People who have lost a hand below the elbow need a replacement that closes around everyday things: a cup, a key, a bag handle. We need a right myoelectric hand with five separately driven digits and a powered thumb swing, on a forearm socket made to each wearer. Some wearers have no other hand to help, so the thumb must change position by itself. A grip must stay closed with the power off.

We sell through prosthetic clinics. The clinic must be able to change a damaged digit with hand tools. This is a premium product; function and weight come before cost. We need 200 a year of this size, out of about 700 hands in all sizes.

The hand meets rain, sweat and kitchen splashes, but not immersion. It must fit the trade's 40 mm quick-disconnect wrist (36 mm barrel, four-pole coaxial plug on the axis) and use two 27 x 18 x 9.5 mm skin electrodes. The reference limb is 215 mm round at the electrodes, 76 mm across the elbow, and ends 130 mm short of the wrist.

We have a general machine shop with assembly benches, and buy in castings, mouldings, sheet work, printing, heat treatment, coating and electronics.

| Target | Limit |
|---|---|
| Wrist face to straight middle fingertip | 190 mm at most |
| Width across covered knuckles | 90 mm at most |
| Forearm diameter, to pass a sleeve | 105 mm at most |
| Complete mass | 950 g at most |
| One finger, holding a handle 25 mm from the knuckle | 32 kg |
| Static pull on hand and wrist | 90 kg |
| Sideways push on the open thumb's tip | 100 N |
| Lift at index or thumb tip | 0.5 kg |
| Full travel of each digit, and of the thumb swing, unloaded | 1 s at most |
| Supply | 7.4 V nominal, 6 A through the wrist |

**Design reasoning**

**What the held handle does to a finger**

The hardest case is a hand that isn't moving. A 32 kg handle is 314 N, and 25 mm from the knuckle it makes 7.85 N m. Moving 0.5 kg takes far less, so the drive can be small if something other than the motor holds the load.

I first consider where the motors go. In the palm they would keep the fingers slim, but each digit's drive would then cross its mounting joint, and changing a finger would mean opening the gearing. I put a 10 mm coreless gearmotor inside each first segment. A digit becomes one module on one M3 screw. The fingers stand 18.5 mm apart, which leaves room for a 13 mm motor tube and its sleeve. The little finger is shorter and gets a shorter motor with half the torque.

For the reduction, a plain gear train of 1600:1 would pass 7.85 / 1600 = 4.9 mN m back to a motor that stalls at 3 mN m. It would open even at full current, and the grip must hold with none. A brake in every finger costs length and weight. A single-start worm does both jobs: with a 1.57 mm lead on a 6 mm pitch diameter, its lead angle is 4.8°, and it locks while friction stays above about 0.08. The motor's 64:1 head drives it through mitre gears, and the worm walks round a sector of a 25-tooth wheel, fixed in the knuckle block.

The price is efficiency. Stall torque at the knuckle is 3 mN m x 1600 x 0.73 x 0.92 x 0.25 = 0.8 N m, and I allow half of that for repeated strokes.

The held handle puts 7.85 N m / 6.25 mm = 1,260 N on the mesh. On one tooth, 0.785 mm thick and 5 mm wide, that is 320 MPa in shear, too much for phosphor bronze. The sectors are 420 stainless steel, hardened, with throated teeth that bear along lines. 42CrMo4 would yield at 1,450 MPa instead of about 1,200, but it would rust in the open finger joints. I split each at its mid-plane so that the halves can be metal injection moulded, then bond them face to face. The tendon's anchor fits between the halves, and the wiring's lane is moulded into one of them. A 2 mm key pin, 7.55 mm from the spindle, takes 1,040 N, or 165 MPa in double shear.

**Keeping the finger on the palm**

The same handle tries to lever the block off its screw. If the palm's shelf ended 18.6 mm behind the knuckle, the screw, at 21.7 mm, would see 314 x 43.6 / 3.1 = 4,400 N, above the 4,200 N proof load of a class 10.9 M3. I run horns forward under each block's cheeks to 12 mm behind the knuckle. The pull drops to 314 x 37 / 9.7 = 1,200 N.

Further back, the load bends the whole palm: 314 N at 98 mm from the platform's deck is 31 N m. The frame's foot is only 8.8 mm deep and can't resist that alone. An 8 mm strut on the palm side, 25 mm from the frame's screws, turns it into a pull of about 1,230 N. Frame, platform and blocks are milled from 7075-T6, and the strut is turned from it; at 200 a year, casting tools would not pay, and I want the strength.

**Folding the fingertip**

A rigid link could drive the middle joint, but it would carry every knock on the tip back into the gearing. I use a doubled 0.6 mm cord from the fixed sector, under an acetal roller, to a hollow adjusting screw in the tip. Closing the knuckle 90° folds the tip about 98°. A cord can't push, so an extension spring straightens the joint, with 3.5 N mm against 1.3 from the tip's weight.

**Fitting the thumb's swing across the wrist end**

The thumb sits on a carrier that turns 95° between two bronze bushes, driven by the same size of worm. In line, even a 16:1 gearhead and its motor would reach 35 mm from the palm's centre line, where the palm's edge is at about 25. I fold the motor back beside the gearhead with a 4:1 spur gearbox, 7.7 mm thick. With the 16:1 head and the 25-tooth wheel, the ratio is again 1600:1. A position sensor on the upper pivot tells the board where the thumb is and sets the ends of the swing.

A 100 N push on the open thumb's tip is 8.6 N m about this axis. The carrier's 5.2 x 7.6 mm neck sees about 180 MPa in torsion, against some 290 at yield.

**Power, leads and skin**

Six stalled motors would draw 5 x 1.4 + 0.7 = 7.7 A, more than the wrist plug carries. The board reads each motor's current and pulses the digits tight three at a time, under 4.5 A, while the worms hold the rest. The 1300 mAh pack lies ahead of the limb's end, so it adds nothing to the forearm's diameter. The board sits under the back of the hand.

Wires would break at the knuckle, so the leads cross it as two loose polyimide tails with 9 µm copper. At the tightest radius, 2.6 mm, the strain is 0.0045 / 2.6 = 0.17 %.

The glove is silicone in separate sections, so that nothing has to stretch across a finger joint. A slack 0.6 mm gaiter closes the gap round the thumb. Fairings, thumb shroud and both sockets are sintered nylon: the sockets differ for every wearer, and the rest are thin curved shells in small numbers. The inner socket hangs the arm on the elbow with two sprung wings.

**Putting it together, and taking a finger off**

Each digit is built and greased on the bench. Platform, strut, wrist, carrier, swing drive, frame and board follow, then the digits, fairings and cover. The leads are joined outside the socket, where fingers can reach.

To change a finger, the clinic draws off the cover, opens the fairings, unplugs the leads and undoes one screw. The gaiter is bonded to the cover's rim, so that silicone joint has to be parted and remade. This closes the thumb root, but takes adhesive as well as hand tools. I have to ask the buyer whether clinics can do it; if not, the gaiter needs a rim that clips in. The thumb comes off the same way, swung 20° so that the key passes the strut.

**Check against the brief**

- Length: met, about 172 mm against 190.
- Knuckle width: met, 77 mm against 90.
- Forearm: met, about 94 mm over the brim screws, against 105.
- Mass: to be weighed. I estimate 830 g without the shoulder harness, which leaves 120 g for it.
- 32 kg on a finger: to be tested. Screw and key pin have margin. I estimate 1,800 MPa on the worm flanks, against about 2,070 where the sectors dent, and 900 MPa in their tooth roots, which yield at about 1,200. The hardened sectors hardly stretch before they break, so the test must include jerks.
- 90 kg on hand and wrist: to be tested. With a central pull, the three plate screws, unevenly placed, take up to 425 N and eight set screws 110 N each; the bought coupling needs its supplier's rating. The elbow wings are not meant for this load and would let go first.
- Heavy bag on the arm: missed. Each elbow wing springs aside under 28 N, so a heavy bag could draw the socket off the arm and fall. Before release the outer socket needs a shoulder harness that can be put on without another hand, tested with the 32 kg handle. I still have to work out its anchors on the 2.2 mm nylon wall and its way past the bending elbow and the wings. The model doesn't have it yet.
- 100 N on the thumb: to be tested. The carrier's neck has margin. The swing wheel's flanks see 1,800 x √(8.6 / 7.85) = 1,880 MPa, still below 2,070. But the worm's load also bends the bought gearhead's shaft, whose strength I don't know. Its supplier must rate it for this load, or the worm needs a journal of its own in the bush.
- Lifting 0.5 kg: the thumb's flexion needs 4.9 N x 66 mm = 0.32 N m, met within the 0.4 for repeated strokes. Its swing needs 4.9 N x 86.5 mm = 0.42 N m, plus up to 0.18 for the gaiter. The straight index also folds its tip, so it needs 4.9 N x 114 mm = 0.56 N m. These two are met for a short stroke, below stall, but not as continuous duty.
- Travel time: met for a digit at nominal voltage, 90 / 112 = 0.80 s of the 1 s allowed. The swing takes 95 / 112 = 0.85 s before the gaiter slows it; to be tested.
- Supply: met, 7.4 V with a 5 A fuse, under the wrist's 6 A.
- Wrist and electrodes: met, drawn for the 40 mm coupling with its 36 mm barrel and four-pole plug, and for two 27 x 18 x 9.5 mm electrodes.
- Reference limb: met. The inner socket's room is 76 mm across at the elbow, ends 127 mm short of the wrist, and is about 218 mm round at the electrodes, whose contacts stand 2 mm in.
- Holding without power: to be tested under vibration, because the friction margin is modest. A worm that creeps drops its load, so the thrust washer at each worm is plain bronze. I estimate that PTFE, with 0.1 less friction, would raise the stall torque from 0.8 to 0.97 N m, but it would hold less surely, and 0.8 is still above the 0.60 N m that the swing needs.
- Digit change with hand tools: open. One screw frees the digit, but the rebonding above awaits the buyer's answer.
- Splashes: to be tested. The finger joints are open, and sweat would get past blackening and grease on plain steel, so sectors and swing wheel are moulded in stainless steel. Before release they must be tested for pitting in sweat, and their teeth for galling on the worms, which are stainless too. The return springs and flange screws in these joints are still plain steel. Before release they must become stainless as well, with their strength worked out again. Water can also reach the motors and the board, for which the model has no seal or coating yet; these must be added too.

Other weak spots remain. A straight fingertip pushes only about 0.8 / 0.114 = 7 N at stall. The little finger has half the torque. The gaiter stretches to nearly double at two corners and takes an estimated 0.18 N m from the swing drive, so its life needs a cycling test. So does that of the polyimide tails.

design.py (build123d, millimetres) builds the pieces and their assembly, and ends with product, the parts list, where each made piece names the folder of its shop programs. Part 1 of 3:

FILE: design.py
"""Right myoelectric hand with five worm-driven digits and a powered thumb swing, on a forearm socket."""

import functools
import math

from build123d import *


# ---------------------------------------------------------------- layout
# Wrist frame: x toward the fingers, y out of the palm, z toward the thumb. The palm frame leans back from it.
AXIS_HEIGHT = 38.5
PALM_LEAN = 10
LONG, SHORT = 45, 37.5  # knuckle to middle joint, with the large and the small motor
FINGERS = {  # knuckle x, y, z in the palm frame, first segment, flexion as drawn
    "index": (75.5, -2, 28, LONG, 41),
    "middle": (84, -2, 9.5, LONG, 50),
    "ring": (82, -2, -9, LONG, 50),
    "little": (78, -2, -27.5, SHORT, 50),
}
KNUCKLE_RANGE, TENDON_RATIO = 90, 1.09
SWING_Y, SWING_Z, SWING_RANGE, SWING_DRAWN = 8.75, 12, 95, 3
THUMB_X, THUMB_REACH, THUMB_RANGE, THUMB_DRAWN = 28.5, 20.5, 90, 80  # the flexion pivot, along and off the swing axis

# ---------------------------------------------------------------- fits
RUN, PRESS, BOND, PRINT_GAP = 0.03, 0.03, 0.05, 0.3  # running play, interference, glue line, room round a print
GROUND_PRESS, KNURL_PRESS, END_FLOAT, LEAD_IN = 0.02, 0.3, 0.2, 0.3  # a ground pin in a reamed hole; over the crests of a knurl
CLOSURE = 0.02  # a bush is reamed so much over size, as its bore closes when it is pressed in
PITCH = {1.6: 0.35, 2: 0.4, 3: 0.5, 4: 0.7}
SEAM, SEAM_DEPTH = 0.5, 0.25  # lines on the outside

# ---------------------------------------------------------------- gearing
# The wheels are throated: their flanks are the worm's envelope, and bear along lines that are 5.5 long together.
# That gives 570 MPa at stall. 32 kg on a handle 25 from the knuckle puts 1260 N on the mesh: 1800 MPa on flanks that dent at 2070, and 900 in roots that yield at 1200 (moulded 420, hardened).
# Worms, mitres, transfer gears and their bearings are packed with MoS2 grease.
MODULE, WHEEL_TEETH, WHEEL_WIDTH, BACKLASH, PRESSURE_ANGLE = 0.5, 25, 5, 0.02, 20
WORM_BACKLASH, WHEEL_STEP, SECTOR_GAPS, RIM_R = 0.04, 360 / WHEEL_TEETH, range(-2, 8), 5.6  # a sector has teeth only where the worm walks
WORM_PITCH_D, WORM_LENGTH = 6, 7.9  # single start, lead angle 4.8 degrees: it locks itself
WORM_D, WORM_ROOT_D, WORM_LEAD = WORM_PITCH_D + 2 * MODULE, WORM_PITCH_D - 2.5 * MODULE, math.pi * MODULE
WORM_GAP = WORM_LEAD / 2 - 2.5 * MODULE * math.tan(math.radians(PRESSURE_ANGLE))  # at the root
WHEEL_D, CENTRES = MODULE * (WHEEL_TEETH + 2), (MODULE * WHEEL_TEETH + WORM_PITCH_D) / 2
MITRE_MODULE, MITRE_TEETH, MITRE_D, MITRE_FRONT, MITRE_BACK = 0.4, 15, 6.5, 2.1, 4.3  # faces from the cone's apex
MITRE_SETBACK = 0.1  # of the worm's mitre, so that backlash is left when the worm takes up its end float
SPUR_MODULE, PINION_TEETH, SPUR_TEETH, SPUR_SHIFT, SPUR_WIDTH = 0.3, 13, 26, 0.3, 1.8
SPUR_CENTRES = SPUR_MODULE * (PINION_TEETH + SPUR_TEETH) / 2
SPUR_BORE, SPUR_FLAT, CASE_JOURNAL, LID_JOURNAL = 1.5, 0.55, 2, 1
MOTOR_D, HEAD_LENGTH, SHAFT_D, SHAFT_FLAT = 10, 17, 2, 0.7  # flats are measured from the axis
JOURNAL_D, JOURNAL_FLAT = 2.5, 0.95
BUSH_D, BUSH_FLANGE_D, THRUST_FACE, BUSH_FACE, BUSH_SEAT, BUSH_END = 4, 5, 4, 4.5, 5.1, 7.6  # along the worm, from its middle
PLUG_D, PLUG_PITCH, PLUG_NOSE_D, PLUG_START, PLUG_END, PLUG_PINS = 8, 0.5, 4.6, 4.7, 7.1, 2.6

# ---------------------------------------------------------------- digit: origin on the knuckle, x along it, y to its pad
MOTOR_Y, MOTOR_FACE, MOTOR_END = -12.5, -4.4, 8.4  # its end is counted back from the middle joint
SPINDLE_D, SPINDLE_DIMPLE, HUB_R, SECTOR_BACK, SECTOR_FRONT = 3, 1.6, 2.4, -4.8, 4.8
KEY_PIN, KEY_PIN_D, KEY_PIN_LENGTH, TONGUE_FRONT, TONGUE_R = (-0.9, 7.5), 2, 12, 1.3, 2  # the sector's tongue is pinned in the block's nose: 1040 N either way at 7.85 N m
TENDON_PIN, TENDON_PIN_D, TENDON_PIN_LENGTH, CORD_HOLE = (3.2, -4.05), 1.5, 3, 1.3  # the crank that draws the tendon
CLEVIS, CLEVIS_R, LANE_FLOOR = 1, 1.5, 0.6  # the tendon's slot, its room round the pin, and z of the lane for the strip's loop
BLOCK_WIDTH, BLOCK_END, BLOCK_POCKET, BLOCK_SEAT, BLOCK_FLOOR, BLOCK_FACE, BLOCK_EDGE_R = 15, -25.5, -17, 1, 7.3, 10.5, 6
CHEEK_R, NOSE_START, NOSE_FLOOR, BLOCK_SCREW, BLOCK_SCREW_SEAT, BLOCK_SEAM, BLOCK_SEAT_END = 3.8, -3.2, 5.7, -21.7, 8.3, -17.5, -8.5
STRIP_WIDTH, STRIP_THICKNESS, STRIP_WINDOW, STRIP_FLOOR, LEAD_FLOOR, TAIL_THICKNESS, TAIL_Z = 4, 0.2, (-10, -6), 9.5, 8.7, 0.05, 1.5
TAIL_LOOP = {  # where the tails' free length lies at each drawn flexion
    41: [(1.7, 3.9), (2.4, 0.5), (2.6, -1.2), (3.3, -2.8), (4.6, -3.8), (6.3, -4), (7.8, -3.3)],
    50: [(1.6, 3.9), (2.4, 0.5), (2.8, -1.1), (3.7, -2.6), (5.2, -3.3), (6.9, -3), (8.3, -2)],
    80: [(1.5, 3.9), (2.4, 0.6), (3.5, -0.7), (5.1, -1.2), (6.7, -0.6), (7.7, 0.7), (8.2, 2.4)]}
BRACKET_WIDTH, BRACKET_REAR, BRACKET_FRONT, BRACKET_SOLE, SHELF_Y, STEP_X, SLOT_WIDTH, SLOT_FLOOR = 11.6, -14.5, 5.6, 7.2, -7.8, -5.2, WHEEL_WIDTH + 0.2, -6.2
GEAR_ROOM_D, KNUCKLE_R, TEETH_FLOOR = 7.4, 19.7, -6.7
CAP_REAR = -16.5  # behind the open finger's cap, the motor's leads have a way 2 wide along the frame
PILOT_D, PILOT_END = 11.5, 10.6  # the bracket plugs into the tube, and shares a push on the finger's back with the two screws
TUBE_R, KEEL_R, CHANNEL_Y, CHANNEL_D, TUBE_BORE = 6.5, 2.8, -6, 4, 10.4
FLANGE, FLANGE_SCREW_Y, FLANGE_SCREW_Z, FLANGE_EAR_R, FLANGE_TAP = 2, -4.2, 4.1, 1.7, 4
STOP_X, CHANNEL_MOUTH = -FLANGE_SCREW_Y - FLANGE_EAR_R, 0.8  # closed, the flange's edge lies flat on both prongs of the block's nose: 125 N at stall
EAR_R, EAR_WIDTH, EAR_GAP, EAR_ROOT, EAR_NOSE = 4.2, 9.6, 3.4, 6.5, -5.2
ROLLER, ROLLER_D, ROLLER_LENGTH, ROLLER_WINDOW = (-9.2, 6.8), 2.2, 3.8, 4.2  # from the middle joint
SMALL_PIN, CROSS_PIN_D, CORD_D = 1, 2.5, 0.6
SPRING_POST, GUIDE_PIN = (1.9, -1.9), (-6.2, 4.4)  # on the housing; the guide pin keeps the tendon off the motor
SPRING_HOOK, CROSS_PIN = (17.5, -1.3), (6.2, 2.25)  # in the tip
# The spring's lengths run between the hooks' wire centres. With 0.5 N wound in it pulls 1.8 N straight (3.5 N mm against 1.3 of the tip's weight),
# and 5 N fully bent: 1090 MPa in the hooks, 43 % of the wire's strength, and 580 MPa in the coils.
SPRING_D, SPRING_WIRE, SPRING_COILS, SPRING_FREE = 2.7, 0.4, 27, 15.4
JOINT_PIN_D, JOINT_NECK_D, JOINT_HEAD_D, JOINT_HEAD, JOINT_DIMPLE = 2.5, 3, 5, 0.7, 2.8
FORK_WIDTH, FORK_R, FORK_EDGE_R, FORK_ROOF, FORK_WEB, FORK_END = 13.4, 5.6, 3.5, -3.9, 9, 10.5
TANG_WIDTH, TANG_HEIGHT, TANG_END, TANG_SLOT, TANG_SLOT_END, TANG_NOSE_D, TANG_NOSE = 7, 6.8, 21, 3.2, 19.4, 5.2, 24
TENDON_Y = CROSS_PIN[1] - (CROSS_PIN_D + CORD_D) / 2
ADJUSTER_LENGTH, ADJUSTER_HEAD_D, ADJUSTER_HEAD, ADJUSTER_FLATS, ADJUSTER_TRAVEL = 5.2, 4, 1.5, 3, 1.2  # M3, set so far either way
TIP_SCREWS, TIP_SCREW_Y, TIP_SCREW_SEAT = (13, 17.4), 1.2, 4.5
THUMB_BLOCK_WIDTH, THUMB_PLATE, THUMB_SEAT, THUMB_FOOT, THUMB_SCREW_Y = 17, 1.5, -16.7, 18, 13.5
THUMB_HOLES, THUMB_HOLE_D = [(-6, -4.6), (-11.5, -4.6), (-7.5, 0), (-13, 0), (-7.5, 4.6), (-13, 4.6)], 3.2
SHROUD_SCREW = (-7, 10)

# ---------------------------------------------------------------- swing drive and chassis, in the palm frame
WORM_X, WORM_Y = 9, SWING_Y - CENTRES
HEAD_FACE, SWING_HEAD_LENGTH, SWING_MOTOR_LENGTH, SWING_HEAD_RATIO = 3, 14, 24, 16
CASE_LEAN, CASE_R, CASE_WALL, CASE_DEPTH, CASE_ROOM_R, LID, LID_SPIGOT, NOSE_D = 9, 5.6, 1.5, 5.9, 4.4, 1.8, 0.8, 6
WORM_SOCKET = 3.5  # the gearbox's flatted shaft slides into the swing worm dry
CASE_SCREWS = [(2 * SPUR_CENTRES + 3.6, side * 3.2) for side in (1, -1)]
PIVOT_D, PIVOT_DEPTH, PIVOT_FLAT, SWING_BUSH_D, SWING_FLANGE_D, SWING_FLANGE, SWING_BUSH_LENGTH = 4, 3.5, 1.5, 5.5, 7.5, 0.8, 3.5
CARRIER_WIDTH, CARRIER_TOP = 7.6, 49.6
SQUARE, SQUARE_R, CARRIER_NECK = 6.5, 0.6, 1.4  # foot and neck yield at 14 N m; 100 N sideways on the open thumb gives 8.6
CARRIER_FOOT, CARRIER_FRONT = WORM_X - WHEEL_WIDTH / 2, THUMB_REACH + THUMB_SEAT
WHEEL_FLOOR, MOUNT_X = WORM_X - WHEEL_WIDTH / 2 - SWING_FLANGE - END_FLOAT / 2, CARRIER_TOP + SWING_FLANGE + END_FLOAT / 2
DECK, WORM_BOX_TOP, GUARD_R = 11, 15, 8
FRAME_BACK, FRAME_FACE, FRAME_FOOT, FRAME_FOOT_BACK, TAB_END, SEAT_LEDGE = -11.5, -8.7, 3, -17.5, -18.6, 1.5
HORN_END = -12  # horns carry each block's cheeks to here: 32 kg on a handle 25 past the knuckle pulls the digit's screw with 1200 N
FRAME_SCREWS, FRAME_TAP, WRIST_LEAD_WINDOW, SOUNDER_WINDOW = [(-14.5, 6.5), (-14.5, -6.5)], 5.5, (14.5, 28), (35, 46)
PLATE_SCREWS = [(-13, 0), (13, 2), (10.5, -3.5)]  # y, z in the wrist frame
STRUT, STRUT_D, STRUT_FLATS, STRUT_FOOT, STRUT_SCREW_SEAT, STRUT_TAP = (10.5, -10.5), 8, 7, DECK - 1, 6, 9.5
PALM_SCREW_X, PALM_SCREW_SEAT = 32, STRUT[0] + STRUT_FLATS / 2 + 3
BOARD_Y, BOARD_THICKNESS = -13, 1
BOARD_OUTLINE = [(18, -15), (34, -23), (55, -23), (55, -14.5), (58.2, -14.5), (58.2, 14.5), (55, 14.5), (55, 23), (34, 23), (18, 15)]  # x, z
BOARD_SCREWS = [(31, -12), (31, 12), (55.5, -11.5), (55.5, 11.5)]
BOARD_POST, BOARD_POST_D = (40.5, 17.5), 2.2  # behind the plugs of thumb and sensor
PLUGS = {  # x, z, and the way the leads leave
    "wrist": (24.6, 0, 180), "index": (51.2, 19.5, 0), "middle": (48.6, 6.5, 0), "ring": (48.6, -6.5, 0), "little": (51.2, -19.5, 0), "thumb": (37.5, 19.3, 90), "swing": (24.4, 13, 90),
    "sensor": (44, 19.3, 90)}
SWITCH_X, SWITCH_Z, SWITCH_SIZE, SWITCH_KNOB, SWITCH_TRAVEL = 54, 0, (3.7, 8.7, 3.5), (1.5, 6), 2  # SS12D00G6
SWITCH_PINS, SWITCH_PIN_LENGTH, SWITCH_PIN_HOLE = (-2.54, 0, 2.54), 3.5, 1
FAIRING_SCREWS = [(58.8, 17.8), (58.8, -17.8)]
SENSOR_HOOD, SENSOR_HOOD_WALL = 2.3, 1.3  # part of the frame: it keeps the grip off the sensor
SENSOR_SIZE, SENSOR_WAY, GROMMET_D, GROMMET_LIP = (11, 12, 2.1), (3.5, 2), 4.8, 0.8

# ---------------------------------------------------------------- wrist and socket, in the wrist frame
PLATE_D, PLATE_START, PLATE_END, PLATE_RECESS, PLATE_BORE, GRUB_X, GRUBS = 45, -3.5, 2, 3.6, 14, -1.7, 8
BARREL_D, INSERT_D, INSERT_START, INSERT_END, COAX_D = 36, 40, -24, -6.5, 9  # prosthetic quick-disconnect wrist, 40 mm insert
GRUB_SINK, DOGS, DOG_WIDTH = 1.5, 4, 4  # the insert slides into its ring, and its dogs take the detent's torque
COAX_BACK, JACK_DEPTH = INSERT_START - 6, 3  # how deep the forearm's leads plug in
RING_D, RING_RIM_D, RING_START, RING_END, RING_GROOVES, RING_SEAM = 44, 47, -26, -3.8, (-22, -17, -12), -5.1
CLIP_GROOVE_D, CLIP_GROOVE, CLIP_WIDTH, CLIP_THICKNESS = 41.2, 1.6, 2.3, 1.5  # snap ring SB 40, without lugs
SOCKET_END, SOCKET_WALL, BRIM_X, BRIM_SLANT, BRIM_R = -6, 2.2, -252, 14, 0.9
SOCKET = [(-268, 46, 7.6), (-232, 45.5, 7.1), (-190, 43, 4.6), (-150, 37.5, 1.2), (-110, 34, -1.5), (-70, 30, -1), (-35, 26, -0.5), (SOCKET_END, 24, 0)]  # x, radius, z
# Each wing is a tapered tongue that springs 5.5 aside under 28 N, with 19 MPa along it and 29 in the slit's end.
# The limb's room is oval, 215 round at the electrodes. Two wings close to 65 behind the elbow's epicondyles, which are 76 across, and hang the arm on them
LINER = [  # x, z, half width and half height outside, and of the limb's room
    (-298, 8, 36.8, 43, 34, 40), (-285, 8, 35.3, 43, 32.5, 40), (-266, 7.6, 40.8, 43, 38, 40), (-250, 7.4, 42.2, 43.4, 38.5, 40), (-227, 6.9, 42.9, 42.9, 37, 39.5), (-212, 6.1, 35.7, 40.5, 33.3, 38.4),
    (-200, 5.3, 33.8, 39.5, 31.8, 37.5), (-180, 3.8, 31.5, 36.5, 29.5, 34.5), (-155, 1.6, 27, 30, 25, 28), (-138, 0.5, 20, 22, 18, 20), (-128, 0, 11, 12, 9, 10), (-125, 0, 4, 4, 2, 2)]
LINER_TRIM = [(-234, 70), (-240, 20, 5), (-292, 20, 11), (-292, -4, 11), (-240, -4, 2.9), (-240, -10, 2.9), (-255, -10, 5), (-267, -60)]  # x, z, radius: low at the elbow's crease, and slit under each wing
LINER_WALL, LINER_EDGE_R, LINER_SCREW_X, LINER_SCREWS, LINER_SCREW_SINK = 2, 0.6, SOCKET[1][0], 6, 0.3
NUT_SEAT, NUT_D, NUT_FLANGE_D, NUT_FLANGE, NUT_LENGTH = 41, 4.2, 8, 1, 2
ELECTRODE_X, ELECTRODE_Y, ELECTRODE_Z, ELECTRODE_TILT, ELECTRODE_SIZE = -200, 30.6, 5.3, 5, (27, 18, 9.5)
ELECTRODE_LIP, ELECTRODE_FLANGE, ELECTRODE_FRAME, ELECTRODE_LEAD = 2, 1.5, 4.5, 7
BATTERY_X, BATTERY_Z, BATTERY_SIZE, BATTERY_PAD = -70, -12, (70, 35, 11), 2
PORT_X, PORT_Y, PORT_D = -80, 30.5, 14

# ---------------------------------------------------------------- skin
COVER, FAIRING, STRETCH, BOOT_STRETCH = 1.5, 1.2, 0.3, 0.6  # the glove is moulded so much smaller than what it grips
PALM_ROWS = [  # x, back, palm, little finger's edge, index's edge, widest line, fullness of back and palm, depth of the valleys
    (-6, -25, 23, -24, 24, -1, 2, 2.3, 0),
    (6, -23.5, 25, -24, 24.5, 0, 2, 2.4, 0),
    (18, -23.5, 25, -26.5, 26.5, -1, 2.5, 2.5, 0),
    (30, -24, 23, -30.5, 30.5, -3, 2.9, 2.6, 0),
    (42, -24, 21, -34.5, 34, -5, 3.2, 2.5, 0),
    (53, -24, 19, -37.5, 37.5, -5, 3.6, 2.7, 0.6),
    (63, -24.5, 16, -38, 37.4, -5, 4.8, 3.3, 2.4),
    (73, -25, 12.5, -38.5, 38, -5, 6, 3.8, 4.4),
    (83, -25.5, 11, -38.5, 38.8, -5, 6, 4.2, 5.8),
    (93, -25.5, 11, -38.5, 38.8, -5, 6, 4.2, 6.5),
    (103, -25.5, 11, -38.5, 38.8, -5, 6, 4.2, 6.5),
]
VALLEYS = (65, 90, 115)  # degrees round a section, from the index's edge
HOOD, HOOD_CURL, SEAM_Y = 14.5, 2.6, -3  # how far a hood runs past its knuckle, and sinks
HOOD_EDGE, FAIRING_EDGE = [(-34, 11), (-21, HOOD), (-8, HOOD - 1), (5, 2.5), (18, -7)], [(-34, 3.5), (18, -5.5)]  # y, and how far past the knuckle
PANEL, PANEL_RIM, PANEL_RIM_HEIGHT = [(1, -10, 8), (60.5, -24, 19), (60.5, 24, 19), (1, 10, 8)], 2.5, 0.9  # x, z, radius
SWITCH_WINDOW, SKIN_WALL, SKIN_LIP, SKIN_SEAT, SKIN_FLANGE, SKIN_HEIGHT = (4, 9), 0.5, 1.2, -21, 0.8, 3.1
THUMB_GAP = (50, -9.3, -6.6)  # in the fairings: to x, and beyond y and z
WEB_WALL, WEB_HEM, WEB_FOOT, WEB_LEAN, BOOT_END = 0.6, 1.5, 2.5, 45, 48.9
WEB = [  # round the boot: the edge of its base (x, across), two points of the fold (x, across, off the swing axis), and the rim of the cover's opening (x, across it)
    (36, 12, 37, 14.5, 3, 41, 15, -8, 44, 18.5),
    (28, 12, 28, 14.5, 3, 28, 16, -8, 28, 20.5),
    (20, 12, 19, 14.5, 3, 17, 16, -7, 14, 22),
    (15.5, 12, 13, 12.5, 3, 9, 13, -4, 5, 19.5),
    (13.5, 6, 12, 6.5, 7, 7, 8.5, 4, 5, 5),
    (13.5, 1, 12, 2, 8.7, 7, 4, 8.2, 5, -3),
    (13.5, -3, 12, -3.5, 8.8, 7, -1.5, 8.8, 5, -8),
    (15.7, -6, 16.5, -6, 9, 8, -6, 8.8, 5.5, -12.5),
    (15.7, -12, 16.5, -14, 7.5, 13, -13, 9, 9, -16),
    (21, -12, 20, -16.5, 2.5, 20, -15.5, 7, 19, -19),
    (30, -12, 30, -16, 2.5, 30, -15, 12, 30, -21.5),
    (44, -12, 44, -15.5, 3, 42, -14.5, 15, 40, -24),
    (49.5, -12, 49.5, -14, 10, 46, -13, 17, 45.5, -23.5),
    (49.5, -6, 49.7, -7, 13, 47.8, -7, 17, 46.5, -18.5),
    (49.5, 1, 49.5, 0, 10, 49.5, 0, 14, 48.5, -11),
    (49.5, 7, 49.5, 7, 11, 52, 8, 14, 57, -4),
    (49.5, 12, 50.5, 16, 6, 55, 15, 4, 58, 6),
    (44, 12, 46, 15.5, 2, 52, 15, -7, 57, 17)]
BOOT_R, BOOT_WIDTH, BOOT_LIP, BOOT_LIP_HEIGHT = 23, 23, 1.5, 0.5
BOOT_MOUTH = [(40, -30), (15, -30), (9, -8, 12), (5.5, 3.5, 6), (-2.5, 7, 3), (-3.5, 30), (40, 30)]
CUFF_SEAM, TONGUE, TIP_SEAM, TIP_PAD, TIP_PAD_SLANT = 9, 6, 26, (35.5, 6.7), 60
FINGERTIP = [  # x, back, pad, half width
    (FORK_END, -5.6, 5.6, 6.1), (16, -5.4, 5.6, 5.8), (22, -5, 5.9, 5.5), (27, -3.5, 6.5, 5), (32, -1.7, 7.5, 4.7), (35.5, 0.2, 7.7, 3.9), (37.4, 2.3, 6.9, 2.4), (38, 3.9, 5.7, 0.9)]
SLEEVE_START, SLEEVE = 5, [(0, -20.5, -1.6, 9), (0.4, -20.6, -1.6, 8.9), (0.75, -20.7, -1.7, 8.4), (1.07, -20.4, -2, 7.6)]  # share of the segment's length, back, pad, half width
THUMB_TIP = [(LONG - EAR_ROOT, -20, -3.4, 7.4), (46, -20.5, -3, 7.6), (54, -19.5, -2.4, 7.6), (62, -17, -2.6, 7.1), (68, -14.4, -3.8, 5.8), (72.5, -12.6, -5.6, 3.9), (74, -10.6, -7.6, 1.4)]
THUMB_SLEEVE = [(-3, -20.5, 1.5, 9), (9, -20.4, 1.5, 9.2), (21, -20.4, -1.2, 8.8), (34, -21.3, -1.6, 8.9), (46, -22.2, -1.5, 9.1), (55, -20.7, -0.9, 9), (63, -18, -1.1, 8.4),
                (69, -15.6, -2.5, 7.1), (73.8, -13.8, -4.6, 4.9), (75.5, -11.2, -7.1, 1.9)]
PAD_RIDGES, PAD_EDGE, THUMB_CREASE = range(52, 70, 2), [(14, -3.5), (45, -7.5), (70, -10)], [(7.5, -14), (45, -14.5), (68, -12.5)]
BEAD, BEAD_HEIGHT, TIP_FLARE = 1, 0.2, 1.3  # on the sleeves' mouths
HOOD_DIMPLES, HOOD_DIMPLE = [(91, 19), (93, 0)], (6, 2.5, 0.5)  # x and z of each; length, width and depth

WRIST = Pos(0, 0, AXIS_HEIGHT)
LEAN = Rot(0, 0, -PALM_LEAN)
PALM = WRIST * LEAN
OPENING = Pos(0, SWING_Y, SWING_Z) * Rot(-WEB_LEAN, 0, 0)  # in the palm frame: its z looks out of the cover's opening for the thumb
UP_X, DOWN_X, UP_Y, DOWN_Y, DOWN_Z = Rot(0, 90, 0), Rot(0, -90, 0), Rot(-90, 0, 0), Rot(90, 0, 0), Rot(180, 0, 0)  # where a piece's z points
X, Y, Z, BACK_X, BACK_Y, BACK_Z = (1, 0, 0), (0, 1, 0), (0, 0, 1), (-1, 0, 0), (0, -1, 0), (0, 0, -1)
CUT, KEEP = Mode.SUBTRACT, Mode.INTERSECT


# ================================================================ features
def polar(r, angle):
    return r * math.cos(math.radians(angle)), r * math.sin(math.radians(angle))


def outline(corners, plane=Plane.XY):
    """A face through corners (u, v) or (u, v, radius)."""
    turn = sum(a[0] * b[1] - a[1] * b[0] for a, b in zip(corners, [*corners[1:], corners[0]]))
    with BuildSketch() as sketch:
        Polygon(*[c[:2] for c in (corners if turn > 0 else corners[::-1])], align=None)
        for u, v, radius in (c for c in corners if len(c) == 3):
            fillet(sketch.vertices().sort_by_distance((u, v, 0))[0], radius)
    return plane * sketch.face()


def rod(d, start, end, mode=Mode.ADD):
    way = Vector(end) - Vector(start)
    add(Solid.make_cylinder(d / 2, way.length, Plane(start, z_dir=way)), mode=mode)


def hole(d, start, end):
    rod(d, start, end, CUT)


def blind_hole(d, pilot, mouth, end, past):
    """Tapped or reamed to its end; the pilot drill goes past it, and leaves its point."""
    with BuildPart(mode=Mode.PRIVATE) as tool:
        depth = (Vector(end) - Vector(mouth)).length
        turned([(0, 0), (d, 0), *[(d, depth), (pilot, depth)] * (d > pilot), (pilot, depth + past), (0, depth + past + pilot / 2 / math.tan(math.radians(70)))])
    add(Plane(mouth, z_dir=Vector(end) - Vector(mouth)) * tool.part, mode=CUT)


def tapped_hole(d, mouth, end):
    blind_hole(d, d - PITCH[d], mouth, end, 1.6 * PITCH[d])


def lead_in(d, mouth, inward, size=LEAD_IN):
    add(Solid.make_cone(d / 2 + size, d / 2 - size, 2 * size, Plane(mouth, z_dir=inward)), mode=CUT)


def cross_hole(d, x, y):
    hole(d, (x, y, -50), (x, y, 50))


def slab(xs, ys, zs, r=0, along=Axis.Z, mode=Mode.ADD):
    """A box between two x, two y and two z, its edges along one axis rounded."""
    low, high = Vector(*map(min, (xs, ys, zs))), Vector(*map(max, (xs, ys, zs)))
    box = Solid.make_box(*(high - low), Plane(low))
    add(box.fillet(r, box.edges().filter_by(along)) if r else box, mode=mode)


def pocket(xs, ys, zs, r=0, along=Axis.Z):
    slab(xs, ys, zs, r, along, CUT)


def about(width, middle=0):
    return middle - width / 2, middle + width / 2


def turned(profile, mode=Mode.ADD):
    """Revolves corners (diameter, z) about z."""
    revolve(outline([(d / 2, z) for d, z in profile], Plane.XZ), Axis.Z, mode=mode)


def dimple(d, z, inward):
    turned([(0, z), (d, z), (0, z + inward * d / 2 / math.tan(math.radians(60)))], CUT)


def knurl(d, teeth, start, end):
    """Straight ribs about z that bite into a hole of this diameter."""
    with BuildSketch(Plane.XY.offset(start)) as ribs:
        Polygon(*[polar((d + KNURL_PRESS * (-1) ** k) / 2, k * 180 / teeth) for k in range(2 * teeth)], align=None)
        Circle(d / 2 - KNURL_PRESS, mode=CUT)
    extrude(ribs.sketch, end - start)


def flatted(d, flat, z=0):
    """A circle with a flat on its +x side."""
    with BuildSketch() as sketch:
        Circle(d / 2)
        with Locations((flat + d / 2, 0)):
            Rectangle(d, d, mode=CUT)
    return Plane.XY.offset(z) * sketch.face()


def even(rows, count):
    """Rows at even steps, on curves that pass through the given ones and never overshoot them."""
    steps = [math.hypot(b[0] - a[0], max(abs(v - u) for u, v in zip(a[1:], b[1:]))) for a, b in zip(rows, rows[1:])]
    rates = [[(v - u) / h for u, v in zip(a, b)] for a, b, h in zip(rows, rows[1:], steps)]
    slopes = [rates[0], *([2 * p * q / (p + q) if p * q > 0 else 0 for p, q in zip(a, b)] for a, b in zip(rates, rates[1:])), rates[-1]]
    out = []
    for i in range(count):
        s, k = i * sum(steps) / (count - 1), 0
        while k < len(steps) - 1 and s > steps[k]:
            s, k = s - steps[k], k + 1
        t, h = s / steps[k], steps[k]
        out.append([(1 + 2 * t) * (1 - t) ** 2 * a + t * (1 - t) ** 2 * h * p + t * t * (3 - 2 * t) * b + t * t * (t - 1) * h * q for a, b, p, q in zip(rows[k], rows[k + 1], slopes[k], slopes[k + 1])])
    return out


def eased(rows, closed=False):
    """The rows with their corners cut off three times."""
    for _ in range(3):
        cut = [[u + (v - u) * share for u, v in zip(a, b)] for a, b in zip(rows, rows[1:] + rows[:1] * closed) for share in (0.25, 0.75)]
        rows = cut if closed else [rows[0], *cut, rows[-1]]
    return rows


def oval_body(rows, sections=18):
    """A loft along x through ellipses (x, y0, y1, half height[, z])."""
    with BuildPart() as body:
        for x, y0, y1, half, *z in even(rows, sections):
            with BuildSketch(Plane.YZ.offset(x)):
                with BuildLine():
                    rim = [polar(1, angle) for angle in range(0, 360, 20)]
                    add(Edge.make_spline([((y0 + y1 + (y1 - y0) * c) / 2, sum(z) + half * s) for c, s in rim], periodic=True, parameters=list(range(len(rim) + 1))))
                make_face()
        loft()
    return body.part


def round_body(rows, wall=0):
    return oval_body([(x, wall - r, r - wall, r - wall, z) for x, r, z in rows])


def flank(module, teeth, shift, top):
    """An involute from root to top: (radius, half the tooth's angle in degrees)."""
    alpha, pitch = math.radians(PRESSURE_ANGLE), module * teeth / 2
    base, root = pitch * math.cos(alpha), pitch + module * (shift - 1.25)
    involute = lambda r: math.tan(a := math.acos(min(base / r, 1))) - a
    half = (module * (math.pi / 2 + 2 * shift * math.tan(alpha)) - BACKLASH) / (2 * pitch) + involute(pitch)
    return [(r, math.degrees(half - involute(r))) for r in (root + (top - root) * k / 4 for k in range(5))]


def gear_face(module, teeth, shift):
    """An involute gear with a tooth on +x."""
    side, step = flank(module, teeth, shift, module * (teeth / 2 + 1 + shift)), 360 / teeth
    with BuildSketch() as sketch:
        with BuildLine():
            for at in (k * step for k in range(teeth)):
                rise, fall = [polar(r, at - a) for r, a in side], [polar(r, at + a) for r, a in side[::-1]]
                Spline(*rise)
                ThreePointArc(rise[-1], polar(side[-1][0], at), fall[0])
                Spline(*fall)
                Line(fall[-1], polar(side[0][0], at + step - side[0][1]))
        make_face()
    return sketch.face()


def throat_section(z):
    """The gap that the worm's thread leaves in its wheel so far above the middle, on -x."""
    pitch_r, worm_r, screw, slope = MODULE * WHEEL_TEETH / 2, WORM_PITCH_D / 2, WORM_LEAD / math.tau, math.tan(math.radians(PRESSURE_ANGLE))
    near, deep = worm_r - 1.1 * MODULE, math.sqrt((worm_r + 1.15 * MODULE) ** 2 - z ** 2)  # from the worm's axis

    def flank_point(u, side):
        """The flanks touch where the thread's normal passes through the pitch point."""
        high = max(z, -side * screw / slope)  # upright where the lead would lock it in the mould
        r = math.hypot(u, high)
        thread = side * (WORM_LEAD / 4 + WORM_BACKLASH / 2 - (r - worm_r) * slope) - screw * math.atan2(high, u)
        touch = (u - worm_r) / (side * slope * u / r - screw * high / r ** 2)
        return Vector(u - CENTRES, touch, z).rotate(Axis.Z, math.degrees((touch - thread) / pitch_r))

    left, right = ([flank_point(near + (deep - near) * k / 4, side) for k in range(5)] for side in (1, -1))
    root = Vector(deep + 0.1 * MODULE - CENTRES, 0, z).rotate(Axis.Z, math.degrees(screw * math.atan2(z, deep) / pitch_r))
    return Wire([Edge.make_spline(left, parameters=list(range(5))), Edge.make_spline([left[-1], root, right[-1]], parameters=list(range(3))),
                 Edge.make_spline(right[::-1], parameters=list(range(5))), Edge.make_line(right[0], left[0])])


@functools.cache
def tooth_gap():
    return Solid.make_loft([throat_section((WHEEL_WIDTH / 2 + 0.04) * k / 7 - 0.02) for k in range(8)])


def toothed_arc(gaps):
    """The wheel's blank from the middle of the first gap to the middle of the last."""
    first, last = (180 + k * WHEEL_STEP for k in (gaps[0], gaps[-1]))
    with BuildSketch() as sketch:
        with BuildLine():
            rim = CenterArc((0, 0), WHEEL_D / 2, first, last - first)
            Polyline(rim @ 1, (0, 0), rim @ 0)
        make_face()
    return sketch.face()


def cut_teeth(gaps, side):
    for k in gaps:
        add(Rot(0, 0, k * WHEEL_STEP) * Rot(90 - 90 * side, 0, 0) * tooth_gap(), mode=CUT)


@functools.cache
def worm_thread():
    """The right-handed worm about z, with its crest on +x at z = 0."""
    top = WORM_D / 2 + 0.2
    mouth = WORM_GAP / 2 + (top - WORM_ROOT_D / 2) * math.tan(math.radians(PRESSURE_ANGLE))
    section = outline([(WORM_ROOT_D / 2, -WORM_GAP / 2), (top, -mouth), (top, mouth), (WORM_ROOT_D / 2, WORM_GAP / 2)], Plane.XZ)
    groove = Solid.sweep(section, Edge.make_helix(WORM_LEAD, WORM_LEAD, WORM_PITCH_D / 2), is_frenet=True)
    with BuildPart() as worm:
        Cylinder(WORM_D / 2, WORM_LENGTH, rotation=(0, 0, 90))
        for k in range(-4, 3):
            add(Pos(0, 0, (k + 0.5) * WORM_LEAD) * groove, mode=CUT)
    return worm.part


def tube_section(x, grow=0):
    """The motor tube with the keel that holds the tendon channel."""
    lean = math.degrees(math.acos((TUBE_R - KEEL_R) / (CHANNEL_Y - MOTOR_Y)))
    tube = [Vector(MOTOR_Y, 0) + Vector(polar(TUBE_R + grow, a)) for a in (lean, 180, -lean)]
    keel = [Vector(CHANNEL_Y, 0) + Vector(polar(KEEL_R + grow, a)) for a in (-lean, 0, lean)]
    with BuildSketch() as sketch:
        with BuildLine():
            ThreePointArc(*tube)
            Line(tube[-1], keel[0])
            ThreePointArc(*keel)
            Line(keel[-1], tube[0])
        make_face()
    return Plane.YZ.offset(x) * sketch.face()


def shell(outer, room):
    with BuildPart() as wall:
        add(outer)
        add(room, mode=CUT)
    return wall.part


# ================================================================ skin
def palm_section(row, inset):
    x, back, palm, low, high, widest, back_n, palm_n, depth = row
    beside = (-9, -5, -2, 0, 2, 5, 9)
    angles = sorted({*range(0, 56, 10), *(v + d for v in VALLEYS for d in beside), *range(130, 360, 10)}, key=lambda a: (a - 270) % 360)
    rim = []
    for angle in angles:
        c, s = polar(1, angle)
        n, reach = (back_n, widest - back) if s > 0 else (palm_n, palm - widest)
        size = (abs(c) ** n + abs(s) ** n) ** (-1 / n)
        near = min(0.85, max(0, 1 - min(abs(angle - v) for v in VALLEYS) / 13) ** 2.4)
        knuckle = list(FINGERS.values())[sum(angle > v for v in VALLEYS)][0]
        curl = HOOD_CURL * min(1.4, max(0, x - knuckle) / HOOD) ** 2 * max(0, s * size) ** 4
        rim.append(Vector(x, widest - reach * s * size + depth * near + curl * (1 - near), (low + high + (high - low) * c * size) / 2))
    inward = [Vector(1, 0, 0).cross(rim[(k + 1) % len(rim)] - rim[k - 1]).normalized() for k in range(len(rim))]
    steps = [(a - 270) % 360 for a in angles] + [360]
    return Face(Wire([Edge.make_spline([p + n * inset for p, n in zip(rim, inward)], periodic=True, parameters=steps)]))


@functools.cache
def palm_body(inset):
    """The palm with its four ridges, so far under the glove's surface."""
    with BuildPart() as body:
        loft([palm_section(row, inset) for row in PALM_ROWS])
    return body.part


def wrist_plane(x):
    """A plane square to the wrist's axis, in the palm frame."""
    return Plane(LEAN.inverse() * Plane.YZ.offset(x).location)


def beyond_knuckles(edge):
    """What lies beyond a scalloped line that follows the knuckles."""
    knuckles = [(x, z) for x, _, z, _, _ in FINGERS.values()]
    (first, top), (last, bottom) = knuckles[0], knuckles[-1]
    corners = [(140, top + 20), (first - 3, top + 20), (first + 1, top + 7, 8)]
    for (xa, za), (xb, zb) in zip(knuckles, knuckles[1:]):
        corners += [(xa - 1.5, za - 2.5, 5), (max(xa, xb) + 0.5, (za + zb) / 2 - (xb > xa) * 3, 1.5)]
    corners += [(last - 1, bottom - 1, 8), (last - 8, bottom - 20), (140, bottom - 20)]
    return Solid.make_loft([(Pos(past, y) * outline(corners, Plane.XZ)).outer_wire() for y, past in edge])


def cut_thumb_gap():
    end, y, z = THUMB_GAP
    extrude(outline([(-20, y), (end, y, 4), (end, 40), (-20, 40)], Plane.XY.offset(z)), 50, mode=CUT)


def round_switch(margin, ys, mode=Mode.ADD):
    """The switch's window, grown by a margin."""
    slab(about(SWITCH_WINDOW[0] + 2 * margin, SWITCH_X), ys, about(SWITCH_WINDOW[1] + 2 * margin, SWITCH_Z), 0.8 + margin, Axis.Y, mode)


def opening_rim():
    return [Vector(x, across, -6) for *_, x, across in eased(WEB, True)]


@functools.cache
def palm_cover_form():
    with BuildPart() as rim:
        with BuildSketch(Plane.XZ.offset(8)):
            add(outline(PANEL))
            offset(amount=-PANEL_RIM, mode=CUT)
        extrude(amount=25)
        add(Pos(0, -PANEL_RIM_HEIGHT, 0) * palm_body(0), mode=KEEP)
    with BuildPart() as dimples:
        with BuildSketch(Plane.XZ.offset(8)), Locations(*HOOD_DIMPLES):
            SlotOverall(*HOOD_DIMPLE[:2])
        extrude(amount=25)
        add(Pos(0, HOOD_DIMPLE[2], 0) * palm_body(0), mode=CUT)
    with BuildPart() as form:
        add(palm_body(0))
        add(rim.part)
        add(dimples.part, mode=CUT)
        split(bisect_by=wrist_plane(PLATE_END + 0.1))
        add(beyond_knuckles(HOOD_EDGE), mode=CUT)
        extrude(OPENING * Face(Wire([Edge.make_spline(opening_rim(), periodic=True)])), 40, dir=(0, *polar(1, 90 - WEB_LEAN)), mode=CUT)  # clears the thumb's boot through its whole swing
        round_switch(0, (-30, BOARD_Y), CUT)
    return form.part


def make_palm_cover():
    return shell(palm_cover_form(), palm_body(COVER))


def web_skins():
    """The web's outer and inner skin, from its foot under the boot to its hem under the cover."""
    boot, lining = Plane(Rot(WEB_LEAN - SWING_DRAWN, 0, 0)), OPENING.inverse() * palm_body(COVER + WEB_WALL / 2 - BOND)
    start, (end, side, *_), floor, rim, ribs = min(WEB)[0], max(WEB), CARRIER_FRONT + WEB_WALL / 2, opening_rim(), []
    for k, (x, across, *fold, _, _) in enumerate(eased(WEB, True)):
        foot = x + WEB_FOOT * (start + end - 2 * x) / (end - start), across * (1 - WEB_FOOT / side), floor
        outward = (rim[(k + 1) % len(rim)] - rim[k - 1]).cross(Vector(Z)).normalized()
        hem = [max((p for p, _ in lining.find_intersection_points(Axis(rim[k] + outward * lap, Z))), key=lambda p: p.Z) for lap in (-0.8, 0.8, WEB_HEM)]
        ribs.append([Vector(*p) for p in eased([*map(boot.from_local_coords, (foot, (x, across, floor), tuple(fold[:3]), tuple(fold[3:]))), *hem])])
    normals = [[(rib[min(j + 1, len(rib) - 1)] - rib[max(j - 1, 0)]).cross(after[j] - before[j]).normalized() for j in range(len(rib))]
               for before, rib, after in zip(ribs[-1:] + ribs, ribs, ribs[1:] + ribs[:1])]
    grids = ([[p + n * half for p, n in zip(*pair)] for pair in zip(ribs, normals)] for half in (WEB_WALL / 2, -WEB_WALL / 2))
    return [Face.make_surface_from_array_of_points(grid + grid[:1], tol=0.02, min_deg=3) for grid in grids]


def web_rims(skin):
    """Its foot's edge and its hem's."""
    return skin.edges().filter_by(lambda edge: edge.is_closed).sort_by(SortBy.LENGTH)


def make_thumb_web():
    """A slack gaiter, bonded with RTV silicone under the boot's base and the cover's rim. Its fold behind the boot pays out as the thumb swings: 0.12 N m at the pinch, 0.18 at the end."""
    skins = web_skins()
    with BuildPart() as web:
        add(Solid(Shell([*skins, *map(Face.make_surface_from_curves, *map(web_rims, skins))])))
    return web.part


def switch_skin_form():
    with BuildPart() as form:
        round_switch(SKIN_LIP, (SKIN_SEAT, SKIN_SEAT - SKIN_FLANGE))
        round_switch(0.1, (SKIN_SEAT, SKIN_SEAT - SKIN_HEIGHT))
        fillet(form.faces().sort_by(Axis.Y)[0].edges(), SKIN_WALL)
    return form.part


def switch_skin_room():
    with BuildPart() as room:
        round_switch(0.1 - SKIN_WALL, (SKIN_SEAT, SKIN_SEAT - SKIN_HEIGHT + SKIN_WALL))
    return room.part


def make_switch_skin():
    """The glove's clear skin over the switch: it seals the fairing's well, and the slider is worked through it."""
    return shell(switch_skin_form(), switch_skin_room())


def grown(rows, by):
    return oval_body([(x, y0 - by, y1 + by, half + by) for x, y0, y1, half in rows])


def mouth_bead(rows):
    with BuildPart() as bead:
        slab(about(2 * BEAD, SLEEVE_START), (-30, 5), about(30))
        add(grown(rows, BEAD_HEIGHT), mode=KEEP)
    return bead.part


def finger_sleeve_form(length):
    clear, rows = BRACKET_FRONT + FLANGE + 2, [(share * length, *sizes) for share, *sizes in SLEEVE]
    with BuildPart() as form:
        add(oval_body(rows))
        add(mouth_bead(rows))
        mouth = [(-5, -30), (SLEEVE_START, -30), (SLEEVE_START, MOTOR_Y + 4, 5), (clear, FLANGE_SCREW_Y, 2), (clear, 5), (-5, 5)]
        extrude(outline(mouth), 15, both=True, mode=CUT)
        notch = [(9, -FORK_R - 0.3), (-FORK_R - 0.8, -FORK_R - 0.3, 1.5), (-FORK_R - 2, 5), (-12, 8), (-12, 15), (9, 15)]
        extrude(Pos(length, MOTOR_Y) * outline(notch), 15, both=True, mode=CUT)
    return form.part


def sleeve_room(end):
    with BuildPart() as room:
        extrude(tube_section(-10, -STRETCH), end + 10, dir=(1, 0, 0))
        slab((-10, BRACKET_FRONT + FLANGE + 1.9), (MOTOR_Y, 5), about(2 * TUBE_R - 0.1))  # flange and its screws
    return room.part


def make_finger_sleeve(length=LONG):
    return shell(finger_sleeve_form(length), sleeve_room(length + 8))


def make_short_sleeve():
    return make_finger_sleeve(SHORT)


def tip_sleeve_form():
    end = FINGERTIP[-1][0]
    rows = [(x + COVER * max(0, 1 - (end - x) / 5), y0 - wall - TIP_FLARE * (x == FORK_END), y1 + wall, half + wall) for x, y0, y1, half in FINGERTIP for wall in [min(COVER, 0.45 * half)]]
    with BuildPart() as form:
        add(oval_body(rows))
        split(bisect_by=Plane((FORK_END + 1.2, 0, 0), z_dir=polar(1, -8)))
    return form.part


def tip_sleeve_room():
    return grown(FINGERTIP, -STRETCH)


def make_tip_sleeve():
    return shell(tip_sleeve_form(), tip_sleeve_room())


def thumb_sleeve_form():
    with BuildPart() as grooves:
        for x in PAD_RIDGES:
            slab(about(0.8, x), (-5, 2), about(10))
        add(Pos(0, -0.4, 0) * oval_body(THUMB_SLEEVE), mode=CUT)
    with BuildPart() as pad_edge:
        with BuildSketch():
            SlotArc(Edge.make_three_point_arc(*PAD_EDGE), SEAM)
        extrude(amount=15, both=True)
        add(grown(THUMB_SLEEVE, -SEAM_DEPTH), mode=CUT)
    with BuildPart() as crease:
        with BuildSketch():
            SlotArc(Edge.make_three_point_arc(*THUMB_CREASE), BEAD)
        extrude(amount=15, both=True)
        add(grown(THUMB_SLEEVE, BEAD_HEIGHT), mode=KEEP)
    with BuildPart() as form:
        add(oval_body(THUMB_SLEEVE))
        add(mouth_bead(THUMB_SLEEVE))
        add(crease.part)
        add(pad_edge.part, mode=CUT)
        extrude(outline([(-5, -30), (SLEEVE_START, -30), (SLEEVE_START, -4, 2), (8, -2), (10.5, 5), (-5, 5)]), 15, both=True, mode=CUT)
        add(grooves.part, mode=CUT)
    return form.part


def thumb_sleeve_room():
    with BuildPart() as room:
        add(sleeve_room(THUMB_TIP[0][0] + 0.3))
        add(grown(THUMB_TIP, -STRETCH))
    return room.part


def make_thumb_sleeve():
    return shell(thumb_sleeve_form(), thumb_sleeve_room())


@functools.cache
def boot_body(inset):
    """The bulb round the thumb's knuckle, so far under the glove's surface."""
    r, half, edge = BOOT_R - inset, BOOT_WIDTH / 2 - inset, 9.8 - inset
    front = THUMB_FOOT + COVER + FAIRING + 0.4 - inset
    with BuildPart() as body:
        revolve(outline([(0, -half), (r, -half, edge), (r, half, edge), (0, half)], Plane.XZ), Axis.Z)
        split(bisect_by=Plane.XZ)
        extrude(outline([(-r, -half, edge), (r, -half, edge), (r, half, edge), (-r, half, edge)], Plane.XZ), 4, dir=(0, 1, 0))
        nose = Solid.extrude(outline([(-BOOT_R - 1 - inset, -11), (-5, -11), (-5, 2), (19 - 1.8 * inset, 2), (-9 - 0.3 * inset, front, 6 - inset), (-BOOT_R - 1 - inset, front)], Plane.XY.offset(-half)), (0, 0, 2 * half))
        add(nose.fillet(3.2 - inset, [e for e in nose.edges() if e.center().Y > 5 and abs(e.center().Z) > 1 and e.center().X > -BOOT_R]))
    return body.part


def cut_boot_base():
    """Clears the worm housing, the wheel's guard and the index's block through the whole swing, with the web between."""
    guard, box, sole, nose = GUARD_R + WEB_WALL + 0.8 - THUMB_REACH, WORM_BOX_TOP + WEB_WALL + 2 - THUMB_X, THUMB_SEAT + WEB_WALL, BOOT_END - THUMB_X
    corners = [(-40, -40), (guard, -40), (guard, box, 1), (sole + 0.8, box), (sole, box + 0.8), (sole, nose - 0.8), (sole + 1.5, nose), (0, nose), (0, 40), (-40, 40)]
    extrude(outline(corners), 20, both=True, mode=CUT)


def thumb_boot_form():
    with BuildPart() as lip:
        with BuildSketch():
            add(outline(BOOT_MOUTH))
            offset(amount=BOOT_LIP)
            split(bisect_by=Plane.XZ.offset(-1))
        extrude(amount=20, both=True)
        add(boot_body(-BOOT_LIP_HEIGHT), mode=KEEP)
    with BuildPart() as form:
        add(boot_body(0))
        add(lip.part)
        cut_boot_base()
        extrude(outline(BOOT_MOUTH), 20, both=True, mode=CUT)
    return form.part


def make_thumb_boot():
    return shell(thumb_boot_form(), boot_body(COVER + BOOT_STRETCH))


def brim():
    return Plane((BRIM_X, 0, 0), z_dir=(math.cos(math.radians(BRIM_SLANT)), 0, -math.sin(math.radians(BRIM_SLANT))))

# ================================================================ digits
def cut_digit_seat(width):
    """What finger and thumb blocks share: the room for the bracket, the slot for the sector's tongue and the strip, the leads' way, and the holes of spindle and key pin."""
    room = about(BRACKET_WIDTH + 0.1)
    pocket((BLOCK_POCKET, 10), (-12, NOSE_FLOOR), room, 1.6, Axis.Y)
    pocket((BLOCK_POCKET, NOSE_START), (-12, BLOCK_FLOOR), room, 1.6, Axis.Y)
    pocket((BLOCK_POCKET - 1.4, STRIP_WINDOW[1]), (-12, LEAD_FLOOR), about(STRIP_WIDTH), 1.6, Axis.Y)
    pocket((STRIP_WINDOW[0], 10), (0, 25), about(STRIP_WIDTH), 1.6, Axis.Y)
    for d, place in ((SPINDLE_D, (0, 0)), (KEY_PIN_D, KEY_PIN)):
        cross_hole(d, *place)
    lead_in(SPINDLE_D, (0, 0, width / 2), BACK_Z)


def block_nose():
    """Its upright face is the digit's closing stop."""
    return [(CHEEK_R, -CHEEK_R, CHEEK_R - 0.1), (CHEEK_R, 1), (STOP_X, NOSE_FLOOR - 0.7, 3.1), (STOP_X, BRACKET_FRONT + FLANGE), (-1, BLOCK_FACE)]


def make_knuckle_block():
    with BuildPart() as seam:
        slab(about(SEAM, BLOCK_SEAM), (0, 20), about(20))
        pocket((-30, 10), (-20, BLOCK_FACE - SEAM_DEPTH), about(BLOCK_WIDTH - 2 * SEAM_DEPTH), BLOCK_EDGE_R - SEAM_DEPTH, Axis.X)
    with BuildPart() as block:
        extrude(outline([(BLOCK_END, BLOCK_FACE), (BLOCK_END, BLOCK_SEAT), (BLOCK_SEAT_END, BLOCK_SEAT, 4), (-3, -CHEEK_R, 4), *block_nose()]), BLOCK_WIDTH / 2, both=True)
        slab((-30, 10), (-20, BLOCK_FACE), about(BLOCK_WIDTH), BLOCK_EDGE_R, Axis.X, KEEP)
        add(seam.part, mode=CUT)
        cut_digit_seat(BLOCK_WIDTH)
        hole(3.2, (BLOCK_SCREW, 0, 0), (BLOCK_SCREW, BLOCK_FACE, 0))
        hole(6, (BLOCK_SCREW, BLOCK_SCREW_SEAT, 0), (BLOCK_SCREW, BLOCK_FACE, 0))  # ISO 7380 M3 head
    return block.part


def make_thumb_block():
    inside, lip = THUMB_BLOCK_WIDTH / 2 - THUMB_PLATE, THUMB_SEAT - 1
    with BuildPart() as block:
        corners = [(-12, THUMB_FOOT, 2), (lip, THUMB_FOOT), (lip, -2), (-13.5, -7.6, 3), (-4, -7.6, 3)]
        extrude(outline([(CHEEK_R, -1.8, CHEEK_R), *block_nose()[1:], *corners]), THUMB_BLOCK_WIDTH / 2, both=True)
        pocket((-25, 10), (-12, -CHEEK_R), (-inside, inside))
        pocket((-25, BRACKET_REAR), (-12, BLOCK_FLOOR), about(BRACKET_WIDTH + 0.1))
        cut_digit_seat(THUMB_BLOCK_WIDTH)
        pocket((-25, THUMB_SEAT), (0, 25), about(CARRIER_WIDTH + 0.1))  # straddles the carrier
        lead_in(KEY_PIN_D, (*KEY_PIN, THUMB_BLOCK_WIDTH / 2), BACK_Z)
        for x, y in THUMB_HOLES:
            cross_hole(THUMB_HOLE_D, x, y)
        hole(3, (lip, THUMB_SCREW_Y, 0), (0, THUMB_SCREW_Y, 0))  # M3
        cross_hole(2, *SHROUD_SCREW)  # M2
    return block.part


def make_flex_strip():
    """The stiffened end, bonded over the sector's tongue, 1 under the stop's face. The two tails that go on to the motor are among the cables."""
    with BuildPart() as strip:
        with BuildSketch():
            with BuildLine():
                FilletPolyline((STRIP_WINDOW[0] + 1.3, LEAD_FLOOR - 0.7), (STRIP_WINDOW[1], STRIP_FLOOR), (TONGUE_FRONT, STRIP_FLOOR), (TONGUE_FRONT, BLOCK_FLOOR), radius=TONGUE_R)
                offset(amount=STRIP_THICKNESS, side=Side.LEFT)
            make_face()
        extrude(amount=(STRIP_WIDTH - 0.3) / 2, both=True)
    return strip.part


def tendon_slot():
    """Open to the front and below, so that a new cord is passed round the pin with only the housing off."""
    x, y = TENDON_PIN
    corners = [(20, -RIM_R), (x - CLEVIS_R, -RIM_R), (x - CLEVIS_R, y + 1.5, CLEVIS_R), (HUB_R, -0.8, CLEVIS_R), (HUB_R, NOSE_FLOOR), (20, NOSE_FLOOR)]
    return Solid.extrude(outline(corners), (0, 0, -CLEVIS))


def sector_half(side, stock):
    """Teeth behind the spindle, the tongue above it, and the tendon's crank in front."""
    with BuildPart() as sector:
        with BuildSketch():
            add(toothed_arc(SECTOR_GAPS))
            add(outline([(SECTOR_BACK, 0), (0, -RIM_R), (SECTOR_FRONT, -RIM_R, 1.5), (SECTOR_FRONT, 1.5, 3), (TONGUE_FRONT, 4.6, 1), (TONGUE_FRONT, STRIP_FLOOR, TONGUE_R), (SECTOR_BACK, STRIP_FLOOR, 1)]))
        extrude(amount=side * WHEEL_WIDTH / 2)
        cut_teeth(SECTOR_GAPS, side)
        pocket((-10, 10), (NOSE_FLOOR - END_FLOAT, 12), (side * (STRIP_WIDTH - 0.1) / 2, side * 5))
        for d, place in ((SPINDLE_D - stock, (0, 0)), (KEY_PIN_D - stock, KEY_PIN), (TENDON_PIN_D + BOND, TENDON_PIN)):
            cross_hole(d, *place)
    return sector.part


def make_worm_sector(stock=0):
    with BuildPart() as sector:
        add(sector_half(-1, stock))
        add(tendon_slot(), mode=CUT)
    return sector.part


def make_twin_sector(stock=0):
    """The sector's other half. It closes the tendon's slot, and has the lane in which the strip loops."""
    lane = [(10, NOSE_FLOOR), (TONGUE_FRONT, NOSE_FLOOR), (TONGUE_FRONT, 3.5, 3), (HUB_R, 0.4, HUB_R), (HUB_R, -1, HUB_R), (1.6, -3, 2), (1.6, -7), (10, -7)]
    with BuildPart() as sector:
        add(sector_half(1, stock))
        extrude(outline(lane, Plane.XY.offset(LANE_FLOOR)), WHEEL_WIDTH, mode=CUT)
    return sector.part


def spindle_profile(length):
    seat, half = 1.6, length / 2
    return [(0, -half), (SPINDLE_D - 2 * LEAD_IN, -half), (SPINDLE_D - RUN, LEAD_IN - half), (SPINDLE_D - RUN, half - seat - 0.1), (SPINDLE_D + GROUND_PRESS, half - seat), (SPINDLE_D + GROUND_PRESS, half), (0, half)]


def make_spindle(length=BLOCK_WIDTH):
    with BuildPart() as spindle:
        turned(spindle_profile(length))
        dimple(SPINDLE_DIMPLE, -length / 2, 1)
    return spindle.part


def make_thumb_spindle():
    return make_spindle(THUMB_BLOCK_WIDTH)


def make_gear_bracket():
    with BuildPart() as bracket:
        with BuildSketch(Plane.YZ.offset(BRACKET_REAR)):
            with Locations((MOTOR_Y, 0)):
                Circle(TUBE_R)
                Rectangle(BRACKET_SOLE - MOTOR_Y, BRACKET_WIDTH, align=(Align.MIN, Align.CENTER))
        extrude(amount=BRACKET_FRONT - BRACKET_REAR)
        side = [(BRACKET_REAR, BRACKET_SOLE, 1), (-5.6, BRACKET_SOLE), (-4.3, 4.3, 3.1), (3, 3.2, 3), (BRACKET_FRONT, -2.4), (BRACKET_FRONT, -20), (STEP_X, -20), (STEP_X, SHELF_Y), (BRACKET_REAR, SHELF_Y)]
        extrude(outline(side), 10, both=True, mode=KEEP)
        rod(PILOT_D - RUN, (BRACKET_FRONT, MOTOR_Y, 0), (PILOT_END, MOTOR_Y, 0))
        hole(MOTOR_D + BOND, (MOTOR_FACE, MOTOR_Y, 0), (PILOT_END, MOTOR_Y, 0))
        lead_in(MOTOR_D + BOND, (PILOT_END, MOTOR_Y, 0), BACK_X)
        hole(GEAR_ROOM_D, (STEP_X, MOTOR_Y, 0), (0, MOTOR_Y, 0))
        pocket((SLOT_FLOOR, PILOT_END), (MOTOR_Y, 10), about(SLOT_WIDTH))
        pocket((TEETH_FLOOR, 0), (-BUSH_SEAT, 12), about(SLOT_WIDTH), 2.1, Axis.X)
        for d, start in ((BUSH_D, SHELF_Y), (PLUG_D - PLUG_PITCH, -BUSH_SEAT), (PLUG_D, PLUG_START - 1)):  # bush seat, worm room, M8 x 0.5
            hole(d, (-CENTRES, start, 0), (-CENTRES, 10, 0))
        cross_hole(SPINDLE_D, 0, 0)
        for z in (FLANGE_SCREW_Z, -FLANGE_SCREW_Z):
            tapped_hole(1.6, (BRACKET_FRONT, FLANGE_SCREW_Y, z), (BRACKET_FRONT - FLANGE_TAP, FLANGE_SCREW_Y, z))
    return bracket.part


def make_knuckle_cap():
    with BuildPart() as cap:
        with BuildSketch(Plane.XZ):
            with Locations((KNUCKLE_R - TUBE_R, 0)):
                Circle(TUBE_R)
                Rectangle(TUBE_R + 1, 2 * TUBE_R, align=(Align.MAX, Align.CENTER))
        revolve(axis=Axis.Z)
        slab((CAP_REAR, STEP_X), (-25, SHELF_Y), about(20), mode=KEEP)
        hole(GEAR_ROOM_D, (1.5 - CENTRES, MOTOR_Y, 0), (0, MOTOR_Y, 0))
        pocket((-CENTRES - GEAR_ROOM_D / 2, 2), (MOTOR_Y + 1.2, 0), about(GEAR_ROOM_D + 0.2), 3.6, Axis.Y)
    return cap.part


MITRE_APEX = -MOTOR_Y - MITRE_SETBACK
WORM_TAIL = [(0, 0.2 - PLUG_END), (JOURNAL_D - 0.5, 0.2 - PLUG_END), (JOURNAL_D - RUN, 0.45 - PLUG_END), (JOURNAL_D - RUN, -WORM_LENGTH / 2)]


def worm_shaft_profile():
    """Its z points to the mitre gear."""
    shoulder, end, half = MITRE_APEX - MITRE_BACK, MITRE_APEX - MITRE_FRONT, WORM_LENGTH / 2
    return [*WORM_TAIL, (WORM_D, -half), (WORM_D, half), (JOURNAL_D - RUN, half),
            (JOURNAL_D - RUN, shoulder), (SHAFT_D - RUN, shoulder), (SHAFT_D - RUN, end - 0.2), (SHAFT_D - 0.4, end), (0, end)]


def make_worm_shaft():
    with BuildPart() as shaft:
        turned([(min(d, JOURNAL_D + 1), z) for d, z in worm_shaft_profile()])
        add(worm_thread())
        pocket((SHAFT_FLAT - RUN, 3), about(4), (MITRE_APEX - MITRE_BACK, MITRE_APEX))
    return shaft.part
